**Kick-off: adjustable Olympic weight bench with squat rack**

Home lifters train alone in cellars, garages and spare rooms. They want one station for bench press, squat, leg extension, leg curl and arm curl. We plan 20,000 a year, at an ex-works cost of 110 euros or less.

**Loads**
- User up to 120 kg, bar with plates up to 120 kg, so 240 kg on the bench.
- Leg attachment: 40 kg of plates.
- Plate storage: 60 kg on each side.

**Use**
- One person changes from bench press to squat without help.
- The bar rests at any height from 700 mm or lower to 1,250 mm or higher, in steps of at most 110 mm, set without tools. A second support catches a failed lift.
- The backrest goes from flat (within 3 degrees) to at least 55 degrees, in four or more positions. When flat, its top is 520 to 550 mm above the floor.
- On an incline, the user must not slide forward.
- The leg attachment swings at least 80 degrees.
- Attachments not in use have a place on the product.

**What it must fit**
- Olympic bars: 28 mm shaft, 1,310 mm between collars.
- Olympic plates with 51 mm bores, up to 450 mm across, and standard plates made for 25.4 mm posts. Both kinds go on the storage and on the leg attachment.

**Room and weight**
- Rack at most 1,750 mm high, for low cellars, 1,900 mm wide and 1,000 mm deep, with attachments stored.
- Complete product at most 70 kg, since it is carried indoors in pieces and assembled by the buyer with hand tools.

**Environment**
- Indoors, sometimes damp, with sweat on every surface.

Processes and suppliers are open.

## Design

**1. Loads to size for.** I add about 13 % to the brief's loads: 2,670 N on the bench, 1,335 N on a pair of catches, 667 N on each storage post and 445 N on the leg lever. The hardest bench case is the flat press, with everything at the shoulders, 550 mm from the backrest's hinge.

**2. Clearing the floor for squats.** A bench joined to the rack would stand where the squatter stands. I make two free-standing units. The bench is 680 mm wide over its feet and passes between uprights 1,020 mm apart. Its front has a handle; two wheels at the rear hang 4 mm above the floor and touch it when the front is lifted.

**3. A rack under 1,750 mm.** A four-post cage needs a top frame above a standing lifter's head, which the height forbids. Two 60 x 60 x 2 mm uprights end at 1,556 mm instead. Bent rear supports and one low brace steady them. The brace's underside is about 114 mm up, so the bench's 82 mm high rear feet go beneath it. Over the catches the rack measures 1,149 mm, leaving 80 mm to each bar collar.

**4. Catches that lock without tools.** Nine holes run from 622 to 1,384 mm at 95.25 mm pitch. A screwed clamp could be left loose, so each catch is a 32 x 2 mm tube pin through the upright, with a hook that turns behind it and stays there by weight. On the long safety catch, 667 N acts up to 173 mm from the upright: 115 Nm / 1,331 mm³ = 87 MPa. S355 leaves reserve for a bar that rests wholly on one side, at 174 MPa.

**5. A backrest that sets itself.** A gas spring costs more, and a loose pin needs one hand while the other holds the pad. I hang a prop from the rails; its crossbar drops into five notches in two plates on the beam. Lifting the pad drags the bar up the teeth, and body weight presses it home. The settings are 1, 19, 32, 46 and 62 degrees.
- Rails, two of 25 x 25 x 3 mm: 2,670 N x 298 mm / (2 x 1,420 mm³) = 280 MPa. Mild steel (235 MPa) would yield, so they are S355.
- Main pivot, M12 class 8.8: the prop stands at 57 degrees to the flat rails, so the pivot takes 4.9 kN. Half of it, 31 mm out from the middle of each cheek, gives 76 Nm / 170 mm³ = 447 MPa, against 640. The hinge therefore uses a part-threaded bolt, with plain shank through all the rails.

**6. One beam under everything.** A 50 x 50 x 2 mm tube is bent over a ridge beneath the hips. With the whole load midway between toe plate and rear feet, 1,193 mm apart, it sees 2,670 x 1,193 / 4 = 796 Nm, or 141 MPa. Mild steel will do at rest, and the thin wall keeps the mass down.

**7. A seat that tips up.** The seat turns on the backrest's pivot. A link with four holes and a 12 mm pin sets it from 2 to about 16 degrees, which works against the slide on an incline. A sprung ball keeps the pin in.

**8. One socket for two attachments.** The leg lever's holder and the curl stand are the same 44.45 mm tube, with the same three holes 30 mm apart. Both slide into a 50.8 mm socket with a plastic guide and a pull-and-turn knob. The lever hinges in an open fork ahead of the socket, which gives it free swing; a rubber bumper stops its return. On the rack, the unused curl pad stands over a stub behind one support, and the unused lever over another on the brace.

**9. Two kinds of plate on one post.** A fixed 50 mm post would shut out standard plates. Posts are therefore 25.4 x 2 mm tube, and a removable 50 mm polypropylene sleeve with a set screw adapts them to Olympic plates. The whole 60 kg at a storage sleeve's tip gives 589 N x 276 mm / 798 mm³ = 204 MPa, under 235.

**Making 20,000 a year**
- Straight tubes: stock sections, sawn and drilled in jigs.
- Beam, rear supports, lever post and handle: draw-bent, one radius in each.
- Plates, channels, hooks and forks: stamped, nearly all from 3 or 4 mm strip, which serves the cost aim.
- Frames: MIG welded in jigs, then powder coated against damp and sweat. Threads are masked, and hinges have room for paint.
- Locking pin and plunger: cold-headed. Knob barrel: turned. All zinc plated.
- Caps, sleeves, wheels, guide and grip: injection-moulded polypropylene with draft. Bumper: moulded rubber.
- Pads: 12 mm routed plywood, moulded foam, sewn vinyl, stapled.
- Clips and springs: wound wire.
- Bought: bolts, set screws, washers, nuts, T-nuts, weld nut, nylon washers, detent ball, staples and piping.

**Assembly**
1. Weld and coat the frames, press in the caps, upholster the pads.
2. Bolt the rear supports to the uprights, then the brace between them.
3. Fit storage posts, sleeves and catches; park the curl pad.
4. Bolt the wheeled base, notched plates and socket to the beam.
5. Screw the pads to their rails; hang the prop and the link.
6. Line up seat and backrest, insert the main pivot, then the seat pin.
7. Fit holder, knob, lever and rolls; snap the small clips onto their peg.

**Check against the brief**
- *240 kg on the bench:* met at rest by calculation, with the load at the shoulders. The rails would yield if its centre moved beyond about 680 mm from the pivot. A proof load of 2.5 times would bend them. Rails, beam, main pivot and prop hinge must be resized to hold it; the rails need 2.5 x 280 / 355 = 2 times the modulus. Neither this nor the changes that drops and bar heights call for below are in the model that follows; all of them hold up its release. The prop's upper hinge has the thinnest margin: half of the prop's 6.9 kN, 38 mm out from its side, bends bush and bolt together to about 350 MPa at 2,670 N, against the bush's 355. To be confirmed by a load test.
- *120 kg bar:* met at rest, 87 MPa in the longest catch at 136 kg. Missed for a drop: a full bar that falls on the safety catches would bend them. Pins and upright walls must be strengthened and drop-tested.
- *Leg attachment, 40 kg:* met at rest; the post sees 107 MPa with 45 kg. The bumper takes ordinary set-downs, not a free fall from the top. A foot can slip, so the bumper must be enlarged, and lever and socket strengthened, to take that too; to be drop-tested with 40 kg.
- *Storage, 60 kg a side:* the posts' strength is met, even at the tip. Tipping is open: with the other side empty, 60 kg at the tip lifts any rack lighter than 60 x 276 / 570 = 29 kg. The rack's own mass must be worked out, and its feet set wider or the posts shortened if it falls short.
- *Bar heights:* met for the bar catches alone. Their pins' tops lie from about 638 to 1,400 mm, in 95.25 mm steps, without tools. Missed at the low end with safety catches beneath: the face plates need two hole pitches between the pins, so the lowest bar height is then about 830 mm. One more hole, at 527 mm, and face plates shorter than one pitch are needed, giving 638 mm. Plates and hooks must also clear the rear support's joint, 62 mm below that hole, while the catch is turned. That leaves a hook about 20 mm high, and whether so light a one still keeps the catch shut by weight has to be worked out.
- *Backrest angles:* met, five settings from 1 to 62 degrees.
- *Flat pad height, 520 to 550 mm:* met; the top rises from 526 mm at the hips to 538 mm at the head. At the other notches' even pitch the pad would lie at 2.5 degrees and its head end at 559 mm, 9 mm too high. The flat notch therefore sits 6.4 mm further back and gives 1 degree: 789 mm x (sin 2.5° - sin 1°) = 21 mm lower. The 12 mm in hand are needed, since 1 mm of play at the notch moves the head end 3 mm. Deeper rails need a lower hinge.
- *Lever swing:* met, beyond 90 degrees.
- *Bar and plates:* met; 80 mm to each collar, 50 mm sleeves in 51 mm bores, 25.4 mm posts.
- *Rack size:* met with both attachments parked; 1,556 mm high, 1,698 mm wide over the sleeves, about 905 mm deep over the curl pad. Front foot, brace and half the lever's rolls take 358 + 299 + 215 = 872 mm.
- *Mass:* about 60 kg estimated as modelled; the strengthened parts add to it, so to be weighed with them.
- *Sliding forward on an incline:* to be tested, with the seat tilted up to about 16 degrees.
- *Places for unused attachments:* met. The curl pad has a stub behind one support. Behind the other, the lever's rolls or leg would strike the support unless it faced the rear, and the rack would then be 358 + 403 + 445 mm, about 1,200 mm deep. The lever's stub therefore stands near one end of the brace, with the lever facing along it. The bench is pulled forward before the lever is parked there; for bench presses the lever stays in the bench's socket, clear of the user's head. The small clips for bare posts sit on a peg near the brace's other end.
- *Damp and sweat:* to be tested.
- *One-person changeover and buyer assembly:* to be tested.
- *Cost:* not costed, so the 110 euros stay open until material, labour and bought parts are priced, strengthened parts included. Stock tube, shared strip, a prop without a spring and one socket for two attachments serve it.

Two more trade-offs. With the seat raised, the pads press into each other as the backrest passes its last tooth, so the backrest is set first. The storage posts sit low on the rear supports' legs, 240 mm up and 286 mm behind the uprights' middle, so the user bends further to load them. Close behind the uprights, at 395 mm, 450 mm plates on a full post would touch 450 mm plates on a bar in the two lowest catch holes. Here the plates' centres are 530 mm apart with the bar in the lowest hole, and would be 460 mm apart with it at 527 mm.

design.py (build123d, millimetres) builds the pieces and their assembly, and ends with product, the parts list, where each made piece names the folder of its shop programs. Its other words: bodies: what moves as one, the first standing still; joins: how the copies of a body hold; joints: a tree, each at 0 in the pose drawn; stops: copies that meet at the end of a range; followers: pushed along until they touch; springs: their two ends; order: each copy with the way it comes from, and how far; show: about six seconds of the product at work; prop: only held or worked on; seat: steadied by a rider; carries: the load of its use; yearly: how many are made in a year; spec: the ratings, loads, sizes and flows of such a product; turn: leaves its place by turning. Part 1 of 2:

FILE: design.py
"""Adjustable Olympic weight bench with a free-standing squat rack. The bench's front points to -x."""
from functools import cache
from math import acos, asin, atan2, ceil, cos, degrees, radians, sin, tan

from build123d import *


# Stock: (width, depth, wall) of square tube, (diameter, wall) of round tube
UPRIGHT, FOOT, BRACE, STUB = (60, 60, 2), (30, 60, 2), (50, 50, 1.5), (38, 38, 1.5)
BEAM, BASE, ARM, PROP = (50, 50, 2), (70, 50, 2), (30, 30, 2), (20, 40, 1.8)
SOCKET, HOLDER = (50.8, 50.8, 1.5), (44.45, 44.45, 2.5)  # 2 in and 1 3/4 in
BACK_RAIL, SEAT_RAIL = (25, 25, 3), (25, 13, 1.5)
CATCH_PIN, LEVER, ROLL_TUBE, CROSSBAR = (32, 2), (50.8, 1.5), (25.4, 1.5), (16, 2)
POST = (25.4, 2)  # takes standard 1 in weight plates
BUSH, PROP_BUSH = (17.2, 2.3), (16, 2.5)  # take M12 and M10 bolts
THIN, THICK = 3, 4  # steel strip
PLAY, WELD_PLAY, FRAME_PLAY = 0.5, 0.4, 1  # FRAME_PLAY: each side, where one weldment goes over another
M8_HOLE, M10_HOLE, M12_HOLE, TUBE_HOLE = 9, 11, 12.5, 26
NECK, NECK_HOLE = (10, 6), 15  # square neck of a DIN 603 M10 carriage bolt, and the hole that clears its corners
WASHER = {8: (8.4, 16, 1.6), 10: (10.5, 20, 2), 12: (13, 24, 2.5)}  # ISO 7089: bore, outside, thickness
WELD_NUT_COLLAR = 12.5  # DIN 929 M10
NUT = {5: (8, 4.7, 6.3), 8: (13, 6.8, 9.2), 10: (16, 8.4, 11.4), 12: (18, 10.8, 14.4)}  # ISO 7040: flats, hexagon, overall
CAP_T, SMALL_CAP_T = 3, 1.6
CAP_DEPTH, CAP_WALL, CAP_PLAY, CAP_SLIT = 10, 1.4, 0.3, 1.8
RIB_R, RIB_LEAD, RIB_BITE = 1, 3, 0.35  # the caps' ribs, and how far each is pressed back by its tube

# Rack
RACK_H, RACK_HALF = 1556, 540  # 1140 over the uprights, inside an Olympic bar's collars at 1310
FOOT_FRONT, FOOT_REAR = -355, 46
CATCH_HOLES = [622 + 95.25 * k for k in range(9)]
BAR_Z, BAR_REACH, BAR_TAIL = CATCH_HOLES[7], 135, 60
SAFETY_Z, SAFETY_REACH, SAFETY_TAIL = CATCH_HOLES[1], 217, 88
FACE_TOP, FACE_LOW, HOOK_H = 56, 98, 66
HOOK_RETURN, HOOK_PLAY = 42, 1.5  # lies behind the upright
LIP_W, LIP_TOP, LIP_LOW = 50, 50, 22
JOINT_L, JOINT_PITCH, CHANNEL_H, BACKING_W = 140, 110, 18, 50
SUPPORT_Z, SUPPORT_RUN, SUPPORT_SLOPE, SUPPORT_R = 395, 226, 80, 150
BRACE_UP = 141
SHOE_X, SHOE_L, SHOE_W = 365, 144, 66
STUB_X, STUB_L, LEVER_STUB_Y = 403, 150, 440  # the curl pad's stub stands on a shoe, the lever's on the brace

# Plate posts, adapter sleeves and spring clips
STORAGE_UP, POST_SEAT = 240, 38  # low on the rear supports, stored plates clear those on the bar
POST_L, COLLAR_D, PLUG_L = 262, 45, 15
SLEEVE_D, SLEEVE_L, SLEEVE_FLANGE = 50, 268, (60, 8)  # takes Olympic plates of 51 mm bore
SLEEVE_WALLS, SLEEVE_RIB = (2, 4.2), (1.2, 3.6)  # thickness at the mouths and in the middle
SLEEVE_WEB, SLEEVE_RIBS, SLEEVE_RIB_L = 3, 5, 257
LOCK_NUT, LOCK_SEAT, LOCK_SCREW, LOCK_HOLE = (10, 5.2), 20, (6, 10), 6.6  # the sleeve's M6 nut, where it bears, and its set screw
CLIP = (SLEEVE_D, 4, 8, 94, 40)  # what it grips, wire, bend radius, handle, the handle's return
SMALL_CLIP = (POST[0], 3, 6, 50, 22)  # holds standard plates on a bare post
CLIP_GAP, CLIP_GRIP, CLIP_LAP, CLIP_KNEE = 0.4, 0.2, 14, 78
CLIPS = [(118, -26), (146, 26), (48, -174)]  # how far along its sleeve each sits, and how it is turned
PEG_Y, PEG_L, SPARES_FIRST, SPARES_PITCH = -420, 64, 20, 18  # the small clips sit on a peg while the sleeves are on

# Bench frame
TOE_X, RIDGE_X, FRONT_SLOPE, REAR_SLOPE, BEAM_R = -912, -418, 40, 30, 175
TOE_PLATE_X, TOE_PLATE = -930, (138, 100)
HANDLE_D, HANDLE_X, HANDLE_RISE, HANDLE_SLOPE, HANDLE_R = 10, -992, 108, 46, 15
BASE_X, BASE_Z, BASE_HALF = 263, 43, 310
BASE_FOOT_SLOPE, BASE_FOOT_L, BASE_FOOT_W, BASE_SOLE = 63, 92, (68, 54), 30
WHEEL_D, WHEEL_Y, WHEEL_Z = 50, 165, 29  # the wheels meet the floor when the front is lifted
WHEEL_W, WHEEL_REACH, WHEEL_FORK_W = 23, 40, 30
PIVOT_X, PIVOT_Z = -403, 456
CHEEK_HALF, CHEEK_DROP, CHEEK_PEAK, CHEEK_ARCH = 80, 80, 21, 18
NOTCH_ALONG, NOTCH_HALF, NOTCH_BOLT, NOTCH_BELLY = 344, 205, 176, (-11, -23)
NOTCH_AT, NOTCH_UP = (-195, -113, -31, 51, 139.4), 34  # the last notch lays the backrest flat
TOOTH_UP, TOOTH_BACK, TOOTH_RAKE = 60, 36, 20
NOTCH_LEAD = 3  # the plates' front corners lie below the beam's top, so the crossbar slides into the steepest notch

# Attachment socket and its pull-pin knob
SOCKET_X, SOCKET_TOP = -826.5, 496
FLANGE_ENDS, FLANGE_W, FLANGE_BOLTS = (-66, 40), 54, (-52, 15)
KNOB_Z, KNOB_D, KNOB_H, KNOB_HUB, KNOB_FLUTES = 296, 54, 22, 7, 8
BOSS_AF, BOSS_L = 27, 18
GUIDE_L, GUIDE_TAB, GUIDE_PIP, GUIDE_PLAY = 30, 12, 6, 0.35
BARREL_D, BARREL_PITCH, BARREL_THREAD = 18, 1.5, 26
BARREL_AF, BARREL_L, BARREL_BORE, KNOB_PULL, KNOB_FLOOR = 22, 42, 29, 9, 3
KNOB_SOCKET = KNOB_PULL + 4  # pulled right out, the grip is still on the barrel's hexagon
PLUNGER = [(11, -8), (11, 6), (8.5, BARREL_BORE - KNOB_PULL), (7, BARREL_L), (5, BARREL_L + 12)]  # (diameter, end)
SPRING = (10.8, 0.9)  # outside, wire

# Backrest, seat and curl pad
BACK_RAIL_L, RAIL_TAIL, BACK_SCREWS, PROP_AT = 738, 19, (120, 690), 252
PROP_L, PROP_HORN, CROSSBAR_L = 305, 3, 92
SEAT_TILT, LINK_AT = 2, 307
SEAT_SCREWS, STRAP = (80, 275), (30, 140)
LINK_W, LINK_L, LINK_LEAN, LINK_HOLES = 28, 124, 4, (38, 63, 88, 113)
PIN_D, PIN_L, PIN_HEAD = 12, 50, (22, 14)
BALL_D, BALL_AT, BALL_PROUD, BALL_BORE = 5, 40, 1.3, (5.1, 9)  # the pin's detent, just beyond the far strap
DETENT_SPRING, DETENT_SPRING_L, DRILL_POINT = (4.5, 0.6), 6.1, 0.6  # the spring sits in the cone that the drill leaves
PAD_T, SEAT_T = 56, 59
BOARD_T, CLOTH, WRAP, T_NUT_D = 12, 1, 18, 10
WRAP_SINK = 0.6  # the staples press the cover's edge so far into the soft backing
BACK_EDGE, SEAT_EDGE, PIPING_D = 12, 5, 4
STAPLE_W, STAPLE_PITCH = 12.8, 25
BACK_START = 69
BACK_OUTLINE = [(BACK_START, 106), (255, 164), (413, 124), (789, 124)]  # (from the pivot, half width)
SEAT_OUTLINE = [(27, 121), (185, 155), (380, 100)]
CURL_OUTLINE = [(-75, 249), (130, 212), (144, 82), (101, 50), (85, 0)]
CURL_Z, CURL_SLOPE, CURL_ROLL_X = 620, 45, -131
CURL_BOARD_X = CURL_ROLL_X - 18  # the board runs on through the middle of the roll and carries it
CURL_PLATE, CURL_SCREW = (80, 140, 5), 45

# Leg lever
HOLDER_L, HOLDER_HOLES = 320, (40, 70, 100)
FORK_IN, FORK_EAR_R, FORK_HALF, FIXED_ROLL = 55, 21, 27, (-846, 552)
LEVER_X, LEVER_Z, LEVER_HANG = -900, 619, 3
ARM_L, ARM_TAIL, ARM_RISE, ARM_ROLLS = 370, 26, 5.5, (285, 328)
LEG_X, LEG_L, LEG_HORN, LEG_POST, LEG_ROLL = -24, 402, 6.5, 343, 373
POST_BEND_X, POST_RISE, POST_R, POST_NECK = -70, 15, 60, 38
BUMPER_D, BUMPER_T, BUMPER_EDGE, BUMPER_SKIRT, BUMPER_BORE = 32, 20, 4, 16, 24.6  # on the tail of the plate post
ROLL_D, ROLL_WAIST, ROLL_L, ROLL_PLUG_D = 103, 93, 177, 72
ROLL_BORE = 24.5  # grips its tube

# Worked-out sizes
X, Y, Z = Vector(1, 0, 0), Vector(0, 1, 0), Vector(0, 0, 1)
ALONG_X, SIDE, FLIP = Rot(0, 90, 0), Rot(90, 0, 0), Rot(180, 0, 0)
SIDES = (-1, 1)
HALF = UPRIGHT[0] / 2
SUPPORT_LEG = (SUPPORT_Z - THICK) / sin(radians(SUPPORT_SLOPE))
RIDGE_Z = THICK + (RIDGE_X - TOE_X) * tan(radians(FRONT_SLOPE))
BEAM_END = BASE_X - BASE[1] / 2 - THIN
FLANGE_Z = THICK + (SOCKET_X - TOE_X) * tan(radians(FRONT_SLOPE)) + (BEAM[0] / 2 + THICK) / cos(radians(FRONT_SLOPE))
SEAT_RAIL_Y = BEAM[1] / 2 + THICK + FRAME_PLAY + SEAT_RAIL[1] / 2
BACK_RAIL_Y = SEAT_RAIL_Y + SEAT_RAIL[1] / 2 + WASHER[12][2] + BACK_RAIL[1] / 2
HOLDER_Z = KNOB_Z - HOLDER_HOLES[-1]
CURL_R = PAD_T - 2 * CLOTH - BOARD_T
LINK_IN = ARM[1] / 2 + PLAY
WHEEL_FORK_IN = WHEEL_W + 2 * PLAY
SHORT_ROLLS, LONG_ROLLS = LEVER[0] / 2 + PLAY + ROLL_L, FORK_IN / 2 + THICK + PLAY + ROLL_L
LOCK_Z = (SLEEVE_L + SLEEVE_WEB + LOCK_NUT[0] / cos(radians(30))) / 2
BALL_X = PIN_D / 2 + BALL_PROUD - BALL_D / 2
DETENT_SEAT = PIN_D / 2 - BALL_BORE[1] - DRILL_POINT * (BALL_BORE[0] - DETENT_SPRING[0]) / 2
WRAP_Z = WRAP_SINK - CLOTH
BACK_SEAM, SEAT_SEAM = PAD_T - CLOTH - BACK_EDGE, SEAT_T - CLOTH - SEAT_EDGE
SPRING_L = BARREL_BORE - PLUNGER[1][1]
BUMPER_RIM = (SOCKET_X - SOCKET[0] / 2 - BUMPER_EDGE - LEVER_X + (LEG_POST - BUMPER_D / 2 + BUMPER_EDGE) * sin(radians(LEVER_HANG))) / cos(radians(LEVER_HANG))
POST_TAIL = BUMPER_RIM + BUMPER_EDGE - BUMPER_T - WASHER[12][2]


def toward(angle, length=1):
    return Vector(cos(radians(angle)), sin(radians(angle))) * length


def corner(a, b, opposite):
    """A triangle's angle between the sides a and b."""
    return degrees(acos((a * a + b * b - opposite**2) / (2 * a * b)))


def propped(notch, ahead=0, lift=0):
    """The backrest's slope with the crossbar in that notch (-2 to 2) or beside it, and the prop's angle below the rails."""
    along = NOTCH_ALONG + NOTCH_AT[notch + 2] - ahead
    bar = Vector(RIDGE_X - PIVOT_X, RIDGE_Z - PIVOT_Z) + toward(-REAR_SLOPE, along) + toward(90 - REAR_SLOPE, NOTCH_UP + lift)
    return degrees(atan2(bar.Y, bar.X)) + corner(PROP_AT, bar.length, PROP_L), 180 - corner(PROP_AT, PROP_L, bar.length)


BACK_TILT, PROP_ANGLE = propped(0)
PIVOT = Pos(PIVOT_X, 0, PIVOT_Z)
BACK = PIVOT * Rot(0, -BACK_TILT, 0)
PROP_TOP = BACK * Pos(PROP_AT, 0, 0) * Rot(0, 90 + PROP_ANGLE, 0)
SEAT = PIVOT * Rot(0, SEAT_TILT, 180)
LINK = Pos((SEAT * Pos(LINK_AT, 0, 0)).position) * Rot(0, 90 - LINK_LEAN, 0)
PIN = LINK * Pos(LINK_HOLES[0], 0, 0)
TO_PIN = PIN.position - PIVOT.position
ARM_SLOPE = degrees(atan2(-TO_PIN.Z, -TO_PIN.X))
FLANGE = Pos(SOCKET_X, 0, FLANGE_Z) * Rot(0, -FRONT_SLOPE, 0)
NOTCHES = Pos(RIDGE_X, 0, RIDGE_Z) * Rot(0, REAR_SLOPE, 0) * Pos(NOTCH_ALONG, 0, 0)
KNOB = Pos(SOCKET_X + HOLDER[0] / 2, 0, KNOB_Z) * ALONG_X
SWING = Pos(LEVER_X, 0, LEVER_Z) * Rot(0, LEVER_HANG, 0)
LEVER_ARM = SWING * Rot(0, ARM_RISE - 90, 0)
LEVER_LEG = SWING * Pos(LEG_X, 0, 0) * FLIP
CURL = Pos(STUB_X, -RACK_HALF, CURL_Z) * Rot(0, CURL_SLOPE, 0)
BACK_HOLES = [(x, s * BACK_RAIL_Y) for x in BACK_SCREWS for s in SIDES]
SEAT_HOLES = [(x, s * BACK_RAIL_Y) for x in SEAT_SCREWS for s in SIDES]
CURL_HOLES = [(0, s * CURL_SCREW) for s in SIDES]


# Tubes
def outline(size, inset=0, mode=Mode.ADD):
    """The outside of a tube's section, or a line so far inside it."""
    if len(size) == 2:
        return Circle(size[0] / 2 - inset, mode=mode)
    return RectangleRounded(size[0] - 2 * inset, size[1] - 2 * inset, max(2 * size[2] - inset, 0.8), mode=mode)


def drill(d, *places, way=Z):
    with Locations(*[Plane(p, z_dir=way) for p in places]):
        Hole(d / 2)


def drill_wall(d, *places, way):
    """Through the near wall only, from places on the tube's outside; way points out."""
    with Locations(*[Plane(p, z_dir=way) for p in places]):
        Hole(d / 2, 10)


def tube(size, start, end, *holes, mitres=(0, 0)):
    """A sawn tube along z. Each row of holes is (direction, diameter, heights)."""
    with BuildPart() as part:
        with BuildSketch(Plane.XY.offset(start - size[0])):
            outline(size)
            outline(size, size[-1], Mode.SUBTRACT)
        extrude(amount=end - start + 2 * size[0])
        for z, mitre, keep in zip((start, end), mitres, (Keep.TOP, Keep.BOTTOM)):
            split(bisect_by=Plane(Pos(0, 0, z) * Rot(0, -mitre, 0)), keep=keep)
        for way, d, heights in holes:
            drill(d, *[Z * z for z in heights], way=way)
    return part.part


def hexagon(flats, height):
    with BuildPart() as part:
        with BuildSketch():
            RegularPolygon(flats / 2, 6, major_radius=False)
        extrude(amount=height)
    return part.part


def centred(size, length):
    return tube(size, -length / 2, length / 2)


def bent(size, corners, radius):
    """A tube, or a rod of (diameter, 0), bent through corners in the xy plane."""
    with BuildPart() as part:
        with BuildLine() as path:
            FilletPolyline(*corners, radius=radius)
        with BuildSketch(Plane(corners[0], x_dir=Z, z_dir=corners[1] - corners[0])):
            outline(size)
            if size[-1]:
                outline(size, size[-1], Mode.SUBTRACT)
        sweep(path=path.wire())
    return part.part


# Centre lines as bent, before the ends are trimmed
SUPPORT_PATH = [Vector(0, 0), X * SUPPORT_RUN, X * SUPPORT_RUN + toward(-SUPPORT_SLOPE, SUPPORT_LEG + 7)]
BEAM_PATH = [Vector(TOE_X, THICK) - toward(FRONT_SLOPE, 32), Vector(RIDGE_X, RIDGE_Z), Vector(RIDGE_X, RIDGE_Z) + toward(-REAR_SLOPE, (BEAM_END - RIDGE_X) / cos(radians(REAR_SLOPE)) + 16)]
HANDLE_TOP = Vector(HANDLE_X, THICK) + toward(HANDLE_SLOPE, HANDLE_RISE)
HANDLE_DROP = (HANDLE_TOP - Vector(TOE_X, THICK)).dot(toward(90 + FRONT_SLOPE)) - BEAM[0] / 2
HANDLE_PATH = [HANDLE_TOP - toward(HANDLE_SLOPE, HANDLE_RISE + 6), HANDLE_TOP, HANDLE_TOP + toward(FRONT_SLOPE - 90, HANDLE_DROP)]
POST_PATH = [X * POST_TAIL, X * POST_BEND_X, X * POST_BEND_X + toward(180 - POST_RISE, POST_NECK + POST_L)]
BRACE_AT, STORAGE_AT = [SUPPORT_PATH[1] + toward(-SUPPORT_SLOPE, SUPPORT_LEG - up) for up in (BRACE_UP, STORAGE_UP)]


def make_upright():
    bolts = [SUPPORT_Z + s * JOINT_PITCH / 2 for s in SIDES]
    with BuildPart() as part:
        add(tube(UPRIGHT, FOOT[0], RACK_H - CAP_T, (X, CATCH_PIN[0] + 2 * PLAY, CATCH_HOLES), (X, M10_HOLE, bolts)))
        drill_wall(NECK_HOLE, *[(-HALF, 0, z) for z in bolts], way=-X)
    return part.part


def make_foot():
    return tube(FOOT, FOOT_FRONT, FOOT_REAR)


def make_support(side):
    """The storage post enters the outer wall and is screwed to the inner one."""
    with BuildPart() as part:
        add(bent(UPRIGHT, SUPPORT_PATH, SUPPORT_R))
        split(bisect_by=Plane(Y * (THICK - SUPPORT_Z), z_dir=Y))
        post, bolts, outward = STORAGE_AT, [BRACE_AT + toward(-SUPPORT_SLOPE, s * JOINT_PITCH / 2) for s in SIDES], -Z * side
        drill(M10_HOLE, post, *bolts)
        drill_wall(TUBE_HOLE, post + outward * HALF, way=outward)
        drill_wall(NECK_HOLE, *[at + outward * HALF for at in bolts], way=outward)
    return part.part


def make_stub():
    return tube(STUB, 0, STUB_L)


def make_lever_stub():
    """Its foot follows the brace's sloping top."""
    return tube(STUB, 0, STUB_L, mitres=(90 - SUPPORT_SLOPE, 0))


def make_clip_peg():
    return tube(POST, 0, PEG_L)


def make_brace():
    return centred(BRACE, 2 * (RACK_HALF - HALF - THIN))


def make_storage_post():
    return tube(POST, UPRIGHT[2] - HALF, POST_SEAT + POST_L)


def make_post_plug():  # welded, dressed flush and tapped M10
    with BuildPart() as part:
        with BuildSketch():
            outline(POST, POST[1] + WELD_PLAY / 2)
        extrude(amount=PLUG_L)
        Hole(5)
    return part.part


def make_bar_pin():
    return tube(CATCH_PIN, -BAR_REACH, BAR_TAIL)


def make_safety_pin():
    return tube(CATCH_PIN, -SAFETY_REACH, SAFETY_TAIL)


def make_beam():
    with BuildPart() as part:
        add(bent(BEAM, BEAM_PATH, BEAM_R))
        split(bisect_by=Plane(Y * THICK, z_dir=Y))
        split(bisect_by=Plane(X * BEAM_END, z_dir=-X))
        drill(M10_HOLE, *[BEAM_PATH[1] + toward(-REAR_SLOPE, NOTCH_ALONG + k * NOTCH_BOLT) for k in (-1, 0, 1)])
        drill(PROP_BUSH[0] + WELD_PLAY, *[Vector(SOCKET_X, FLANGE_Z) + toward(FRONT_SLOPE, x) for x in FLANGE_BOLTS], way=toward(90 + FRONT_SLOPE))
    return part.part


def make_beam_bush():  # welded in and dressed flush, it keeps a flange bolt from crushing the beam
    return centred(PROP_BUSH, BEAM[0])


def make_handle():
    with BuildPart() as part:
        add(bent((HANDLE_D, 0), HANDLE_PATH, HANDLE_R))
        split(bisect_by=Plane(Y * THICK, z_dir=Y))
    return part.part


def make_base():
    half, mitre = BASE_HALF - BASE_Z / tan(radians(BASE_FOOT_SLOPE)), 90 - BASE_FOOT_SLOPE
    bolts = [s * JOINT_PITCH / 2 for s in SIDES]
    with BuildPart() as part:
        add(tube(BASE, -half, half, (Y, M10_HOLE, bolts), mitres=(mitre, -mitre)))
        drill_wall(NECK_HOLE, *[(0, BASE[1] / 2, z) for z in bolts], way=Y)
    return part.part


def make_socket():
    with BuildPart() as part:
        add(tube(SOCKET, FLANGE_Z, SOCKET_TOP, (Y, GUIDE_PIP, [SOCKET_TOP - GUIDE_TAB]), mitres=(FRONT_SLOPE, 0)))
        drill_wall(BARREL_D + 2 * PLAY, (SOCKET[0] / 2, 0, KNOB_Z), way=X)
    return part.part


def make_socket_arm():
    length = (PIVOT_X - SOCKET_X - SOCKET[0] / 2) / cos(radians(ARM_SLOPE))
    return tube(ARM, -length, RAIL_TAIL, (Y, BUSH[0] + WELD_PLAY, [0]), (Y, M12_HOLE, [-TO_PIN.length]), mitres=(-ARM_SLOPE, 0))


def make_arm_bush():
    return centred(BUSH, BEAM[1] - 2 * FRAME_PLAY)


def make_boss():  # tapped M18 x 1.5
    with BuildPart() as part:
        add(hexagon(BOSS_AF, BOSS_L))
        Hole(BARREL_D / 2)
    return part.part

def make_back_rail():
    return tube(BACK_RAIL, -RAIL_TAIL, BACK_RAIL_L, (Y, M12_HOLE, [0]), (Y, M10_HOLE, [PROP_AT]), (X, M8_HOLE, BACK_SCREWS))


def make_prop():
    """Both ends are coped, and stop short so that they clear the beam in the flat notch."""
    with BuildPart() as part:
        add(tube(PROP, PROP_HORN, PROP_L - PROP_HORN))
        drill(CROSSBAR[0], Z * 0, Z * PROP_L, way=Y)
    return part.part


def make_prop_bush():
    return centred(PROP_BUSH, 2 * (BACK_RAIL_Y - PLAY) - BACK_RAIL[1])


def make_crossbar():
    return centred(CROSSBAR, CROSSBAR_L)


def make_seat_rail():
    return tube(SEAT_RAIL, -RAIL_TAIL, LINK_AT + RAIL_TAIL, (Y, M12_HOLE, [0, LINK_AT]))


def make_link_bush():
    return centred(BUSH, 2 * (SEAT_RAIL_Y - PLAY) - SEAT_RAIL[1])


def make_holder():
    return tube(HOLDER, 0, HOLDER_L, (X, PLUNGER[0][0] + PLAY, HOLDER_HOLES))


def make_curl_stand():
    return tube(HOLDER, 0, CURL_Z - THICK, (X, PLUNGER[0][0] + PLAY, HOLDER_HOLES), mitres=(0, -CURL_SLOPE))


def make_lever_arm():
    return tube(LEVER, -ARM_TAIL, ARM_L, (Y, BUSH[0] + WELD_PLAY, [0]), (Y, TUBE_HOLE, ARM_ROLLS))

def make_lever_leg():
    """Its upper end is coped to the arm."""
    with BuildPart() as part:
        add(tube(LEVER, LEG_HORN, LEG_L, (X, POST[0] + WELD_PLAY, [LEG_POST]), (Y, TUBE_HOLE, [LEG_ROLL])))
        drill(LEVER[0], X * -LEG_X, way=(cos(radians(ARM_RISE)), 0, sin(radians(ARM_RISE))))
    return part.part


def make_lever_bush():
    return centred(BUSH, FORK_IN - 2 * PLAY)


def make_lever_post():
    return bent(POST, POST_PATH, POST_R)


def make_short_roll_tube():
    return centred(ROLL_TUBE, 2 * SHORT_ROLLS)


def make_long_roll_tube():
    return centred(ROLL_TUBE, 2 * LONG_ROLLS)


# Stampings
def plate(length, width, thickness, radius, d=0, holes=(), shift=0):
    with BuildPart() as part:
        with BuildSketch():
            with Locations((shift, 0)):
                RectangleRounded(length, width, radius)
        extrude(amount=thickness)
        if holes:
            drill(d, *holes)
    return part.part


def folded(corners, thickness, width):
    """Strip folded about y at an inside radius of one thickness; corners are (x, z) on its outside."""
    outside = [Vector(p) for p in corners]
    normals = [Z.cross(b - a).normalized() for a, b in zip(outside, outside[1:])]
    inside = [p + (m + n) * (thickness / (1 + m.dot(n))) for p, m, n in zip(outside, normals[:1] + normals, normals + normals[-1:])]
    with BuildPart() as part:
        with BuildSketch(Plane.XZ) as strip:
            Polygon(*outside, *inside[::-1], align=None)
            for bends, radius in ((outside[1:-1], 2 * thickness), (inside[1:-1], thickness)):
                fillet([strip.vertices().sort_by_distance(p)[0] for p in bends], radius)
        extrude(amount=width / 2, both=True)
    return part.part


def u_shape(inside, height, thickness, width):
    half = inside / 2 + thickness
    return folded([(-half, height), (-half, 0), (half, 0), (half, height)], thickness, width)


def square_holes():
    """Two holes for the necks of M10 carriage bolts."""
    with BuildSketch() as holes:
        with GridLocations(0, JOINT_PITCH, 1, 2):
            RectangleRounded(M10_HOLE, M10_HOLE, 1.5)
    return holes.sketch


def make_channel(across):
    with BuildPart() as part:
        add(u_shape(across + 2 * PLAY, CHANNEL_H, THIN, JOINT_L))
        extrude(square_holes(), THIN, mode=Mode.SUBTRACT)
        drill(M10_HOLE, (0, 0))  # vents the welded tube
    return part.part


def make_backing_plate():
    with BuildPart() as part:
        add(plate(BACKING_W, JOINT_L, THIN, 5))
        extrude(square_holes(), THIN, mode=Mode.SUBTRACT)
    return part.part


def make_shoe():
    return plate(SHOE_L, SHOE_W, THICK, 4)


def make_toe_plate():
    return plate(*TOE_PLATE, THICK, 6)


def make_collar():
    with BuildPart() as part:
        with BuildSketch():
            Circle(COLLAR_D / 2)
        extrude(amount=THIN)
        Hole((POST[0] + WELD_PLAY) / 2)
    return part.part


def make_catch_face():
    return plate(FACE_TOP + FACE_LOW, UPRIGHT[1] + 2 * PLAY, THICK, 2, CATCH_PIN[0] + WELD_PLAY, [(0, 0)], (FACE_LOW - FACE_TOP) / 2)


def make_catch_lip():
    with BuildPart() as part:
        with BuildSketch() as sketch:
            with Locations(((LIP_LOW - LIP_TOP) / 2, 0)):
                Rectangle(LIP_TOP + LIP_LOW, LIP_W)
            fillet(sketch.vertices().group_by(Axis.X)[0], 14)
            fillet(sketch.vertices().group_by(Axis.X)[-1], 6)
        extrude(amount=THICK)
    return part.part


def make_catch_hook():
    rear = HALF + HOOK_PLAY + THICK
    return folded([(-HALF - THICK, 0), (rear, 0), (rear, HOOK_RETURN)], THICK, HOOK_H)


def make_base_foot():
    top, bend = toward(180 - BASE_FOOT_SLOPE, BASE_FOOT_L), 4 * THIN
    with BuildPart() as part:
        add(folded([(top.X, top.Y), (0, 0), (BASE_SOLE, 0)], THIN, BASE_FOOT_W[0]))
        with BuildSketch(Plane((0, 0, 0), x_dir=(top.X, 0, top.Y), z_dir=(top.Y, 0, -top.X))):
            Polygon((bend, BASE_FOOT_W[0] / 2), (BASE_FOOT_L, BASE_FOOT_W[1] / 2), (BASE_FOOT_L, BASE_FOOT_W[0] / 2), align=None)
            mirror(about=Plane.XZ)
        extrude(amount=THIN, both=True, mode=Mode.SUBTRACT)
    return part.part


def make_wheel_fork():
    with BuildPart() as part:
        add(u_shape(WHEEL_FORK_IN, WHEEL_REACH + WHEEL_FORK_W / 2, THIN, WHEEL_FORK_W))
        fillet(part.edges().filter_by(Axis.X).group_by(Axis.Z)[-1], WHEEL_FORK_W / 2 - 1)
        drill(M8_HOLE, Z * WHEEL_REACH, way=X)
    return part.part


def make_lever_fork():
    top = Vector(SOCKET_X, HOLDER_Z + HOLDER_L)
    pivot, roll = Vector(LEVER_X, LEVER_Z) - top, Vector(*FIXED_ROLL) - top
    lean = (pivot - roll).normalized() * FORK_EAR_R
    tips = [pivot + lean + lean.rotate(Axis.Z, turn) for turn in (-90, 90)]
    with BuildPart() as part:
        add(u_shape(FORK_IN, 2 * pivot.Y, THICK, 4 * abs(pivot.X)))
        with BuildSketch(Plane.YZ) as ear:
            Polygon((-FORK_HALF, 3 * THICK), (-FORK_HALF, 0), (FORK_HALF, 0), (FORK_HALF, 3 * THICK), *tips, align=None)
            fillet(ear.vertices().sort_by(Axis.Y)[-2:], FORK_EAR_R - 0.5)
        extrude(amount=FORK_IN, both=True, mode=Mode.INTERSECT)
        drill(M12_HOLE, (0, pivot.X, pivot.Y), way=X)
        drill(TUBE_HOLE, (0, roll.X, roll.Y), way=X)
    return part.part


def make_cheek():
    eaves = CHEEK_PEAK - CHEEK_HALF
    with BuildPart() as part:
        with BuildSketch() as sketch:
            with BuildLine():
                roof = Polyline((-CHEEK_HALF, -CHEEK_DROP), (-CHEEK_HALF, eaves), (0, CHEEK_PEAK), (CHEEK_HALF, eaves), (CHEEK_HALF, -CHEEK_DROP))
                ThreePointArc(roof @ 0, (0, CHEEK_ARCH - CHEEK_DROP), roof @ 1)
            make_face()
            fillet(sketch.vertices().group_by(Axis.Y)[0], 3)
            fillet(sketch.vertices().filter_by(lambda v: v.Y > eaves - 1), 15)
        extrude(amount=THICK)
        Hole(M12_HOLE / 2)
    return part.part


def make_notched_plate():
    """Five notches. Each tooth has an upright face that holds the crossbar and a sloping back that lifts it."""
    r = CROSSBAR[0] / 2 + 0.3
    floor, face = NOTCH_UP - CROSSBAR[0] / 2, toward(90 + TOOTH_RAKE)
    corners = [((-NOTCH_HALF, NOTCH_BELLY[0]), 10), ((-NOTCH_HALF, floor - NOTCH_LEAD), 2)]
    for x in NOTCH_AT:
        root = Vector(x + r / tan(radians(45 - TOOTH_RAKE / 2)), floor)
        tip = root + face * ((TOOTH_UP - floor) / face.Y)
        corners += [(root, r), (tip, 2), (root + X * TOOTH_BACK, 15)]
    corners += [((NOTCH_HALF, floor), 6), ((NOTCH_HALF, NOTCH_BELLY[0]), 10)]
    with BuildPart() as part:
        with BuildSketch() as sketch:
            with BuildLine():
                teeth = Polyline(*[p for p, _ in corners])
                ThreePointArc(teeth @ 0, (0, NOTCH_BELLY[1]), teeth @ 1)
            make_face()
            for p, radius in corners:
                fillet(sketch.vertices().sort_by_distance(p)[0], radius)
        extrude(amount=THICK)
        drill(M10_HOLE, *[(k * NOTCH_BOLT, 0) for k in (-1, 0, 1)])
    return part.part


def make_flange():
    with BuildPart() as part:
        add(plate(FLANGE_ENDS[1] - FLANGE_ENDS[0], FLANGE_W, THICK, 3, shift=sum(FLANGE_ENDS) / 2))
        for x, d in zip(FLANGE_BOLTS, (M10_HOLE, WELD_NUT_COLLAR)):
            drill(d, (x, 0))
    return part.part


def make_seat_strap():
    return plate(*STRAP, THICK, 8, M8_HOLE, [(0, s * BACK_RAIL_Y) for s in SIDES])


def make_curl_plate():
    return plate(*CURL_PLATE, 6, M8_HOLE, CURL_HOLES)


def make_link_strap():
    with BuildPart() as part:
        with BuildSketch():
            SlotCenterPoint((LINK_L / 2, 0), (0, 0), LINK_W)
        extrude(amount=THIN)
        drill(BUSH[0] + WELD_PLAY, (0, 0))
        drill(M12_HOLE, *[(x, 0) for x in LINK_HOLES])
    return part.part


# Round pieces
def turned(*points):
    """A solid of revolution about z through (radius, z)."""
    with BuildPart() as part:
        with BuildSketch(Plane.XZ):
            Polygon(*points, align=None)
        revolve(axis=Axis.Z)
    return part.part


def pin_body():
    with BuildPart() as part:
        add(turned((0, -PIN_L), (PIN_D / 2 - 1.5, -PIN_L), (PIN_D / 2, 3 - PIN_L), (PIN_D / 2, 0), (PIN_HEAD[0] / 2, 0), (PIN_HEAD[0] / 2, PIN_HEAD[1]), (0, PIN_HEAD[1])))
        fillet(part.edges().filter_by(GeomType.CIRCLE).sort_by(Axis.Z)[-1], 9)
        fillet(part.edges().filter_by(GeomType.CIRCLE).filter_by_position(Axis.Z, 0, 0).sort_by(SortBy.RADIUS)[-1], 3)
    return part.part


def make_locking_pin(staked=True):
    """A cross bore holds a spring and a ball; its mouth is staked over the ball."""
    r, top, floor = BALL_BORE[0] / 2, PIN_D / 2, PIN_D / 2 - BALL_BORE[1]
    mouth = [(r, BALL_X + 0.4), (r - 0.35, top)] if staked else [(r, top)]
    with BuildPart() as part:
        add(pin_body())
        add(Pos(0, 0, -BALL_AT) * ALONG_X * turned((0, floor - DRILL_POINT * r), (r, floor), *mouth, (0, top)), mode=Mode.SUBTRACT)
    return part.part


BARREL_PROFILE = [(BARREL_D / 2 - 1, 0), (BARREL_D / 2, 1), (BARREL_D / 2, BARREL_THREAD - 3), (BARREL_D / 2 - 1.1, BARREL_THREAD - 3), (BARREL_D / 2 - 1.1, BARREL_THREAD)]


def make_barrel():
    """Its nose clamps the holder; the grip turns it by the hexagon."""
    with BuildPart() as part:
        add(turned((0, 0), *BARREL_PROFILE, (0, BARREL_THREAD)))
        add(Pos(0, 0, BARREL_THREAD) * hexagon(BARREL_AF, BARREL_L - BARREL_THREAD))
        Hole(PLUNGER[0][0] / 2 + 0.1, BARREL_BORE)
        Hole(PLUNGER[3][0] / 2 + 0.1)
    return part.part


def make_plunger():
    steps = [(d / 2, z) for (_, low), (d, high) in zip(PLUNGER, PLUNGER[1:]) for z in (low, high)]
    with BuildPart() as part:
        add(turned((0, PLUNGER[0][1]), *steps, (0, PLUNGER[-1][1])))
        chamfer(part.edges().filter_by(GeomType.CIRCLE).sort_by(Axis.Z)[0], 1.5)
        chamfer(part.edges().filter_by(GeomType.CIRCLE).sort_by(Axis.Z)[-1], 0.5)
    return part.part


def make_knob_spring():
    return tube(SPRING, 0, SPRING_L)


def make_detent_spring():
    return tube(DETENT_SPRING, 0, DETENT_SPRING_L)


def clip_coil(size):
    """The radius and pitch of a clip's coil."""
    return (size[0] + size[1]) / 2 - CLIP_GRIP, size[1] + CLIP_GAP


def make_clip(size):
    """Two turns and a little more, with a hooked handle at each end; squeezing the handles opens the coil."""
    (_, d, r, handle, back), (coil, pitch) = size, clip_coil(size)
    turn, way = 360 + CLIP_LAP, toward(90 + CLIP_LAP - CLIP_KNEE)
    with BuildPart() as part:
        with BuildLine() as path:
            helix = [toward(a, coil) + Z * (pitch * a / 360) for a in (turn * k / 14 for k in range(-14, 15))]
            heading = toward(90 - CLIP_LAP)
            for a, b in zip(helix, helix[1:]):
                heading = TangentArc(a, b, tangent=heading) % 1
            knee = TangentArc(b, b + toward(CLIP_LAP, r) - toward(CLIP_LAP - CLIP_KNEE, r), tangent=toward(90 + CLIP_LAP))
            leg = Line(knee @ 1, knee @ 1 + way * handle)
            hook = TangentArc(leg @ 1, leg @ 1 + Z * 2 * r, tangent=way)
            tip = Line(hook @ 1, hook @ 1 - way * back)
            add([line.edge().rotate(Axis.X, 180) for line in (knee, leg, hook, tip)])
        wire = path.wire()
        with BuildSketch(Plane(wire @ 0, z_dir=wire % 0)):
            Circle(d / 2)
        sweep(path=wire)
    return part.part


# Mouldings
def rib(length):
    """A round rib below z = 0, with a lead-in at its tip."""
    return turned((0, 0), (RIB_R, 0), (RIB_R - (length - RIB_LEAD) / 100, RIB_LEAD - length), (RIB_R - RIB_BITE - CAP_PLAY, -length), (0, -length))


def make_cap(size, height=CAP_T, depth=CAP_DEPTH):
    """A thin shell whose slit, ribbed stem is sprung into a tube of that size. The stem, below z = 0"""
    inset, floor, ribs = size[-1] + CAP_PLAY, height - CAP_WALL, 4 * ceil(size[0] / 20)
    x, y = (side / 2 - size[-1] + RIB_BITE - RIB_R for side in (size[0], size[-2]))
    with BuildPart() as part:
        with BuildSketch():
            outline(size)
        extrude(amount=height, taper=1)
        fillet(part.edges().group_by(Axis.Z)[-1], 1)
        with BuildSketch():
            outline(size, inset)
        extrude(amount=-depth, taper=1)
        with PolarLocations(x, ribs, start_angle=180 / ribs) if len(size) == 2 else Locations(*[(i * a, k * b) for a, b in ((x, y / 2), (x / 2, y)) for i in SIDES for k in SIDES]):
            add(rib(depth))
        with BuildSketch(Plane.XY.offset(-depth)):
            outline(size, inset + CAP_WALL)
        extrude(amount=depth + floor, taper=1, mode=Mode.SUBTRACT)
        fillet(part.faces().filter_by(Plane.XY).sort_by(Axis.Z)[-2].edges(), 0.5)
        for turn in (0, 90):
            with BuildSketch(Plane.XY.offset(-depth)):
                Rectangle(2 * max(size), CAP_SLIT, rotation=turn)
            extrude(amount=depth - 1, taper=1, mode=Mode.SUBTRACT)
    return part.part


def make_roll_plug():
    r, hub = ROLL_PLUG_D / 2, ROLL_TUBE[0] / 2 - 2
    with BuildPart() as part:
        add(turned((hub, 1), (19.3, 1), (21.3, 4), (r - 5.5, 4), (r - 1.5, 1), (r - 1.4, 0), (r, 0), (r - 0.05, 1.8), (r - 5, 5.5), (20.5, 5.5), (18.5, 2.5), (hub, 2.5)))
        add(make_cap(ROLL_TUBE, 2.5, 14))
    return part.part


SLEEVE_MOUTH = (SLEEVE_D, SLEEVE_WALLS[0])


def make_sleeve():
    """Ribs run both ways from a middle web and bear on the post."""
    r, (flange, high), (flats, thick) = SLEEVE_D / 2, SLEEVE_FLANGE, LOCK_NUT
    mid, web, mouth, waist = SLEEVE_L / 2, SLEEVE_WEB / 2, *(r - wall for wall in SLEEVE_WALLS)
    with BuildPart() as part:
        add(turned((mouth, 0), (r - 0.2, 0), (r, high - 3), (flange / 2 - 3, high - 3), (flange / 2 - 2.8, 0), (flange / 2, 0), (flange / 2, high - 0.3), (r, high), (r, SLEEVE_L - 0.5), (r - 0.5, SLEEVE_L),
                   (mouth, SLEEVE_L), (waist, mid + web), (0, mid + web), (0, mid - web), (waist, mid - web)))
        fillet(part.edges().filter_by(GeomType.CIRCLE).group_by(SortBy.RADIUS)[-1], 1.3)
        for k in range(SLEEVE_RIBS):
            with BuildSketch(Plane.YZ.rotated((0, 0, (k + 0.5) * 360 / SLEEVE_RIBS))):
                Polygon((0, 0), (SLEEVE_RIB[0] / 2, 0), (SLEEVE_RIB[1] / 2, mid), (SLEEVE_RIB[0] / 2, SLEEVE_RIB_L), (0, SLEEVE_RIB_L), align=None)
                mirror(about=Plane.YZ)
            extrude(amount=r - 1)
        with BuildSketch(Plane.XY.offset(mid + web)):
            Rectangle(r - 2, flats + 4, align=(Align.MIN, Align.CENTER))
        extrude(amount=flats + 1, taper=1)
        with BuildSketch(Plane.XY.offset(mid + web)):
            with Locations((LOCK_SEAT, 0)):
                Rectangle(thick + 0.2, flats + 0.2, align=(Align.MAX, Align.CENTER))
                Rectangle(LOCK_SEAT, LOCK_HOLE, align=(Align.MAX, Align.CENTER))
        extrude(amount=flats + 1, taper=-0.6, mode=Mode.SUBTRACT)
        drill_wall(LOCK_HOLE, (r, 0, LOCK_Z), way=X)
        Hole(POST[0] / 2 + CAP_PLAY)
    return part.part


def make_bumper():
    """A rubber ferrule on the post's tail. A steel washer in its floor keeps the tube from cutting through."""
    r, washer = BUMPER_D / 2, WASHER[12][2]
    with BuildPart() as part:
        add(turned((0, washer), (BUMPER_BORE / 2, washer), (BUMPER_BORE / 2, 2 - BUMPER_SKIRT), (POST[0] / 2 + 0.3, -BUMPER_SKIRT), (r - 0.5, -BUMPER_SKIRT), (r, washer + BUMPER_T), (0, washer + BUMPER_T)))
        fillet(part.edges().filter_by(GeomType.CIRCLE).sort_by(Axis.Z)[-1], BUMPER_EDGE)
    return part.part


def make_wheel():
    r, h, bore = WHEEL_D / 2, WHEEL_W / 2, 4.15
    half = [(bore, 0), (bore + 0.1, h), (bore + 3.2, h), (bore + 3.5, 1.8), (r - 4, 1.8), (r - 3.7, h - 1), (r - 1.2, h - 1), (r - 0.2, h - 2), (r, 0)]
    with BuildPart() as part:
        add(turned(*half, *[(x, -z) for x, z in half[-2:0:-1]]))
        fillet(part.edges().filter_by(GeomType.CIRCLE).filter_by(lambda edge: 1 < abs(edge.arc_center.Z) < 2), 1.5)
    return part.part


def make_guide_sleeve():
    """Two pips snap into the socket's wall."""
    wall = SOCKET[2] + 0.1
    with BuildPart() as part:
        with BuildSketch():
            outline(SOCKET)
        extrude(amount=2, taper=2)
        with BuildSketch():
            outline(SOCKET, wall)
        extrude(amount=-GUIDE_L, taper=0.55)
        with BuildSketch(Plane.XY.offset(-GUIDE_L)):
            outline(HOLDER, -GUIDE_PLAY)
        extrude(amount=GUIDE_L + 2, taper=-0.55, mode=Mode.SUBTRACT)
        for s in SIDES:
            with BuildSketch(Plane((0, s * (SOCKET[1] / 2 - wall - PLAY), -GUIDE_TAB), z_dir=Y * s)):
                Circle(GUIDE_PIP / 2 - 0.1)
            extrude(amount=PLAY + 0.8, taper=10)
    return part.part

def make_knob_grip():
    """A fluted shell whose hub has a hexagon socket on one side of its floor and the nut's well on the other."""
    r, floor = KNOB_D / 2, KNOB_SOCKET - KNOB_HUB
    with BuildPart() as part:
        for inset, height, mode in ((0, KNOB_H, Mode.ADD), (2.5, KNOB_H - 2.5, Mode.SUBTRACT)):
            rings = []
            for z, draft in ((0, 0), (height, height / 30)):
                with BuildSketch(Plane.XY.offset(z), mode=Mode.PRIVATE) as ring:
                    Circle(r - inset - draft)
                    with PolarLocations(r + 1, KNOB_FLUTES, start_angle=180 / KNOB_FLUTES):
                        Circle(5 + inset + draft, mode=Mode.SUBTRACT)
                rings.append(ring.sketch)
            loft(rings, mode=mode)
        add(turned((0, -KNOB_HUB), (15.5, -KNOB_HUB), (16, KNOB_H - 1), (0, KNOB_H - 1)))
        add(turned((0, floor + KNOB_FLOOR), (12.5, floor + KNOB_FLOOR), (13, KNOB_H), (0, KNOB_H)), mode=Mode.SUBTRACT)
        with BuildSketch(Plane.XY.offset(floor)):
            RegularPolygon(BARREL_AF / 2 + 0.15, 6, major_radius=False)
        extrude(amount=-KNOB_SOCKET, taper=-1, mode=Mode.SUBTRACT)
        Hole(PLUNGER[-1][0] / 2 + 0.15)
    return part.part


def make_roll():
    r, bore = ROLL_D / 2, ROLL_BORE / 2
    with BuildPart() as part:
        with BuildSketch(Plane.XZ) as sketch:
            with BuildLine():
                ends = Polyline((r + 3, 0), (bore, 0), (bore, -ROLL_L), (r + 3, -ROLL_L))
                ThreePointArc(ends @ 0, (ROLL_WAIST / 2, -ROLL_L / 2), ends @ 1)
            make_face()
            fillet(sketch.vertices().group_by(Axis.X)[-1], 17)
        revolve(axis=Axis.Z)
    return part.part


# Pads: backing cloth, board and foam, from z = 0 up, in a vinyl cover that laps the backing
def pad_plan(*runs, corners):
    """A pad's outline inside its cover: lines and three-point arcs of one half, and the radii at its corners."""
    with BuildSketch() as plan:
        with BuildLine():
            for run in runs:
                (Line if len(run) == 2 else ThreePointArc)(*run)
            mirror(about=Plane.XZ)
        make_face()
        for (x, y), radius in corners.items():
            fillet([plan.vertices().sort_by_distance((x, s * y))[0] for s in SIDES], radius)
    return plan.sketch


@cache
def back_plan():
    hip, bulge, waist, head = BACK_OUTLINE
    return pad_plan([(hip[0], 0), hip], [hip, bulge, waist], [waist, head], [head, (head[0], 0)], corners={hip: 55, waist: 100, head: 114})


@cache
def seat_plan():
    rear, bulge, front = SEAT_OUTLINE
    return pad_plan([(rear[0], 0), rear], [rear, bulge, front], [front, (front[0], 0)], corners={rear: 25, front: 25})

@cache
def curl_plan(start=CURL_BOARD_X):
    shoulder, corner, horn, *bay = CURL_OUTLINE
    return pad_plan([(start, 0), (start, shoulder[1])], [(start, shoulder[1]), shoulder], [shoulder, corner], [corner, horn], [horn, *bay], corners={shoulder: 100, corner: 22, horn: 20})


def curl_hem():
    """The part of the curl pad's underside that the roll leaves free."""
    return curl_plan(CURL_ROLL_X + CURL_R)


def stuffing(plan, thickness, edge, skin):
    """Backing, board and foam as one shape, with a skin of that thickness over it."""
    with BuildPart() as part:
        with BuildSketch(Plane.XY.offset(WRAP_SINK - skin)):
            add(plan)
            if skin:
                offset(amount=skin, kind=Kind.INTERSECTION)
        extrude(amount=thickness - CLOTH - WRAP_SINK + 2 * skin)
        if edge:
            fillet(part.edges().group_by(Axis.Z)[-1], edge + skin)
    return part.part


def back_stuffing(skin=0):
    return stuffing(back_plan(), PAD_T, BACK_EDGE, skin)


def seat_stuffing(skin=0):
    return stuffing(seat_plan(), SEAT_T, SEAT_EDGE, skin)


def curl_stuffing(skin=0):
    with BuildPart() as part:
        add(stuffing(curl_plan(CURL_ROLL_X + skin), PAD_T, 0, skin))
        with Locations(Pos(CURL_ROLL_X, 0, CLOTH + BOARD_T) * SIDE):
            Cylinder(CURL_R + skin, 2 * (CURL_OUTLINE[0][1] + skin))
    return part.part


def make_board(plan, holes):
    with BuildPart() as part:
        with BuildSketch(Plane.XY.offset(CLOTH)):
            add(plan)
        extrude(amount=BOARD_T)
        drill(T_NUT_D, *holes)
    return part.part


def make_foam(shape, plan, holes):
    with BuildPart() as part:
        add(shape)
        with BuildSketch():
            add(plan)
        extrude(amount=CLOTH + BOARD_T, mode=Mode.SUBTRACT)
        with Locations(*[(x, y, CLOTH + BOARD_T) for x, y in holes]):
            Cone(13, 12, 4, align=(Align.CENTER, Align.CENTER, Align.MIN), mode=Mode.SUBTRACT)
    return part.part


def opening(plan):
    """What the cover's wrapped edge leaves bare of the backing."""
    return offset(plan, -WRAP)


def make_backing(plan, holes):
    with BuildPart() as part:
        extrude(plan, CLOTH, Z)
        drill(M8_HOLE + 1, *holes)
    return part.part


def make_cover(shape, plan, seam, keep=Keep.TOP):
    """The vinyl panel above or below the seam at that height."""
    # The curl roll's underside is a panel of its own, whose seam also crosses the roll's ends
    bare = opening(plan)
    with BuildPart() as part:
        add(shape(CLOTH))
        add(shape(), mode=Mode.SUBTRACT)
        extrude(bare, CLOTH, Z, both=True, mode=Mode.SUBTRACT)
        split(bisect_by=Plane.XY.offset(seam), keep=keep)
    return part.part


# Bought parts
def shank(d, length):
    return Cylinder(d / 2, length, align=(Align.CENTER, Align.CENTER, Align.MAX))


def dome(diameter, height):
    with BuildPart() as part:
        with BuildSketch(Plane.XZ):
            with BuildLine():
                rim = Polyline((0, height), (0, 0), (diameter / 2, 0), (diameter / 2, 0.8))
                TangentArc(rim @ 0, rim @ 1, tangent=X)
            make_face()
        revolve(axis=Axis.Z)
    return part.part


def make_bolt(name):
    kind, d, length, _ = BOLTS[name]
    with BuildPart() as part:
        shank(d, length)
        if kind == "DIN931":
            add(hexagon(NUT[d][0], 7.5))
        elif kind == "ISO4762":
            add(turned((0, 0), (0.8 * d, 0), (0.8 * d, d), (0, d)))
            add(Pos(0, 0, d / 2) * hexagon(0.8 * d, d), mode=Mode.SUBTRACT)
        elif kind == "ISO7380":
            add(dome(1.75 * d, 0.55 * d))
            add(Pos(0, 0, 0.2 * d) * hexagon(0.6 * d, d), mode=Mode.SUBTRACT)
        else:
            add(dome(24, 5))
            add(Pos(0, 0, -NECK[1]) * plate(NECK[0] + 0.2, NECK[0] + 0.2, NECK[1], 1))
    return part.part


def make_washer(d):
    bore, outside, thickness = WASHER[d]
    return turned((bore / 2, 0), (outside / 2, 0), (outside / 2, thickness), (bore / 2, thickness))


def make_nut(d):
    flats, high, overall = NUT[d]
    with BuildPart() as part:
        add(hexagon(flats, high))
        add(turned((0, high), (0.47 * flats, high), (0.4 * flats, overall), (0, overall)))
        Hole(d / 2)
    return part.part


def make_lock_nut():
    with BuildPart() as part:
        add(hexagon(*LOCK_NUT))
        Hole(LOCK_SCREW[0] / 2)
    return part.part


def make_lock_screw():
    with BuildPart() as part:
        add(shank(*LOCK_SCREW))
        add(Pos(0, 0, -3.5) * hexagon(LOCK_SCREW[0] / 2, 3.5), mode=Mode.SUBTRACT)
    return part.part


def make_weld_nut():  # inside the socket
    with BuildPart() as part:
        add(hexagon(17, 8))
        add(shank(WELD_NUT_COLLAR - 0.1, 1.15))
        Hole(5)
    return part.part


def make_t_nut():
    return turned((4, -11), (T_NUT_D / 2, -11), (T_NUT_D / 2, 0), (11, 0), (11, 1.5), (4, 1.5))


def make_staple():
    with BuildPart() as part:
        with BuildSketch(Plane.XZ):
            Rectangle(STAPLE_W, 8, align=(Align.CENTER, Align.MAX))
            with Locations((0, -0.6)):
                Rectangle(STAPLE_W - 1.2, 8, align=(Align.CENTER, Align.MAX), mode=Mode.SUBTRACT)
        extrude(amount=0.45, both=True)
    return part.part


# Where each copy lies
def out(side):
    """Turns z toward that side of the product."""
    return Rot(-90 * side, 0, 0)


def ends(frame, start, end):
    """Both mouths of a tube along the frame's z, each with z pointing out."""
    return [frame * Pos(0, 0, start) * FLIP, frame * Pos(0, 0, end)]


def staples(plan):
    """A row along the middle of the wrapped edge, through cover and backing."""
    row = offset(plan, -WRAP / 2).wire()
    count = round(row.length / STAPLE_PITCH)
    return [Plane(row @ (k / count) + Z * WRAP_Z, x_dir=row % (k / count), z_dir=-Z).location for k in range(count)]


def under_rail(at):
    """Where the back rails clamp the cover's edge in place of staples."""
    return at.X < BACK_SCREWS[0] and abs(abs(at.Y) - BACK_RAIL_Y) < (BACK_RAIL[1] + STAPLE_W) / 2 + 1


def pair(frame, inside, thickness):
    """Two like plates upright on the frame's two sides."""
    return [frame * Pos(0, y, 0) * SIDE for y in (-inside, inside + thickness)]


RACK = [Pos(0, s * RACK_HALF, 0) for s in SIDES]
FEET = [at * Pos(0, 0, FOOT[0] / 2) * ALONG_X for at in RACK]
BRACE_MID = Pos(HALF + THIN + BRACE_AT.X, 0, SUPPORT_Z + BRACE_AT.Y) * Rot(0, SUPPORT_SLOPE, 0)
BRACE_ENDS = [BRACE_MID * Pos(0, s * RACK_HALF, 0) * out(s) * Rot(0, 0, 90) for s in SIDES]
UPRIGHT_JOINTS = [at * Pos(0, 0, SUPPORT_Z) * Rot(0, -90, 90) for at in RACK]
BASE_JOINT = Pos(BASE_X, 0, BASE_Z) * ALONG_X
JOINTS = [(at, HALF) for at in UPRIGHT_JOINTS + BRACE_ENDS] + [(BASE_JOINT, BASE[1] / 2)]
POSTS = [at * Pos(HALF + THIN + STORAGE_AT.X, 0, SUPPORT_Z + STORAGE_AT.Y) * out(s) for at, s in zip(RACK, SIDES)]
STUBS = [RACK[0] * Pos(STUB_X, 0, THICK), Pos((BRACE_MID * Pos(-BRACE[0] / 2, LEVER_STUB_Y, 0)).position)]
PEG = BRACE_MID * Pos(0, PEG_Y, BRACE[0] / 2)
SLEEVES = [at * Pos(0, 0, POST_SEAT) for at in POSTS] + [SWING * Pos(POST_BEND_X, 0, -LEG_POST) * Rot(0, POST_RISE - 90, 90) * Pos(0, 0, POST_NECK)]
LOCKS = [at * Pos(0, 0, LOCK_Z) * ALONG_X for at in SLEEVES]
TAIL = SWING * Pos(POST_TAIL, 0, -LEG_POST) * ALONG_X
PIN_AT = PIN * SIDE * Pos(0, 0, LINK_IN + THIN)
DETENT = PIN_AT * Pos(0, 0, -BALL_AT) * ALONG_X
CATCHES = [(at * Pos(0, 0, z), s, reach, tail) for z, reach, tail in ((BAR_Z, BAR_REACH, BAR_TAIL), (SAFETY_Z, SAFETY_REACH, SAFETY_TAIL)) for at, s in zip(RACK, SIDES)]
WHEEL_FORKS = [Pos(BASE_X + BASE[1] / 2, s * WHEEL_Y, WHEEL_Z) * Rot(0, 90, 90) for s in SIDES]
WHEELS = [Pos(BASE_X + BASE[1] / 2 + WHEEL_REACH, s * WHEEL_Y, WHEEL_Z) * out(s) for s in SIDES]
BACK_RAILS = [BACK * Pos(0, s * BACK_RAIL_Y, 0) * ALONG_X for s in SIDES]
SEAT_RAILS = [SEAT * Pos(0, s * SEAT_RAIL_Y, 0) * ALONG_X for s in SIDES]
CROSSBAR_AT = PROP_TOP * Pos(0, 0, PROP_L) * SIDE
ROLL_AXES = [(LEVER_ARM * Pos(0, 0, ARM_ROLLS[-1]), SHORT_ROLLS), (LEVER_LEG * Pos(0, 0, LEG_ROLL), SHORT_ROLLS), (Pos(FIXED_ROLL[0], 0, FIXED_ROLL[1]), LONG_ROLLS)]
ROLLS = [Pos(at.position) * out(s) * Pos(0, 0, reach) for at, reach in ROLL_AXES for s in SIDES]
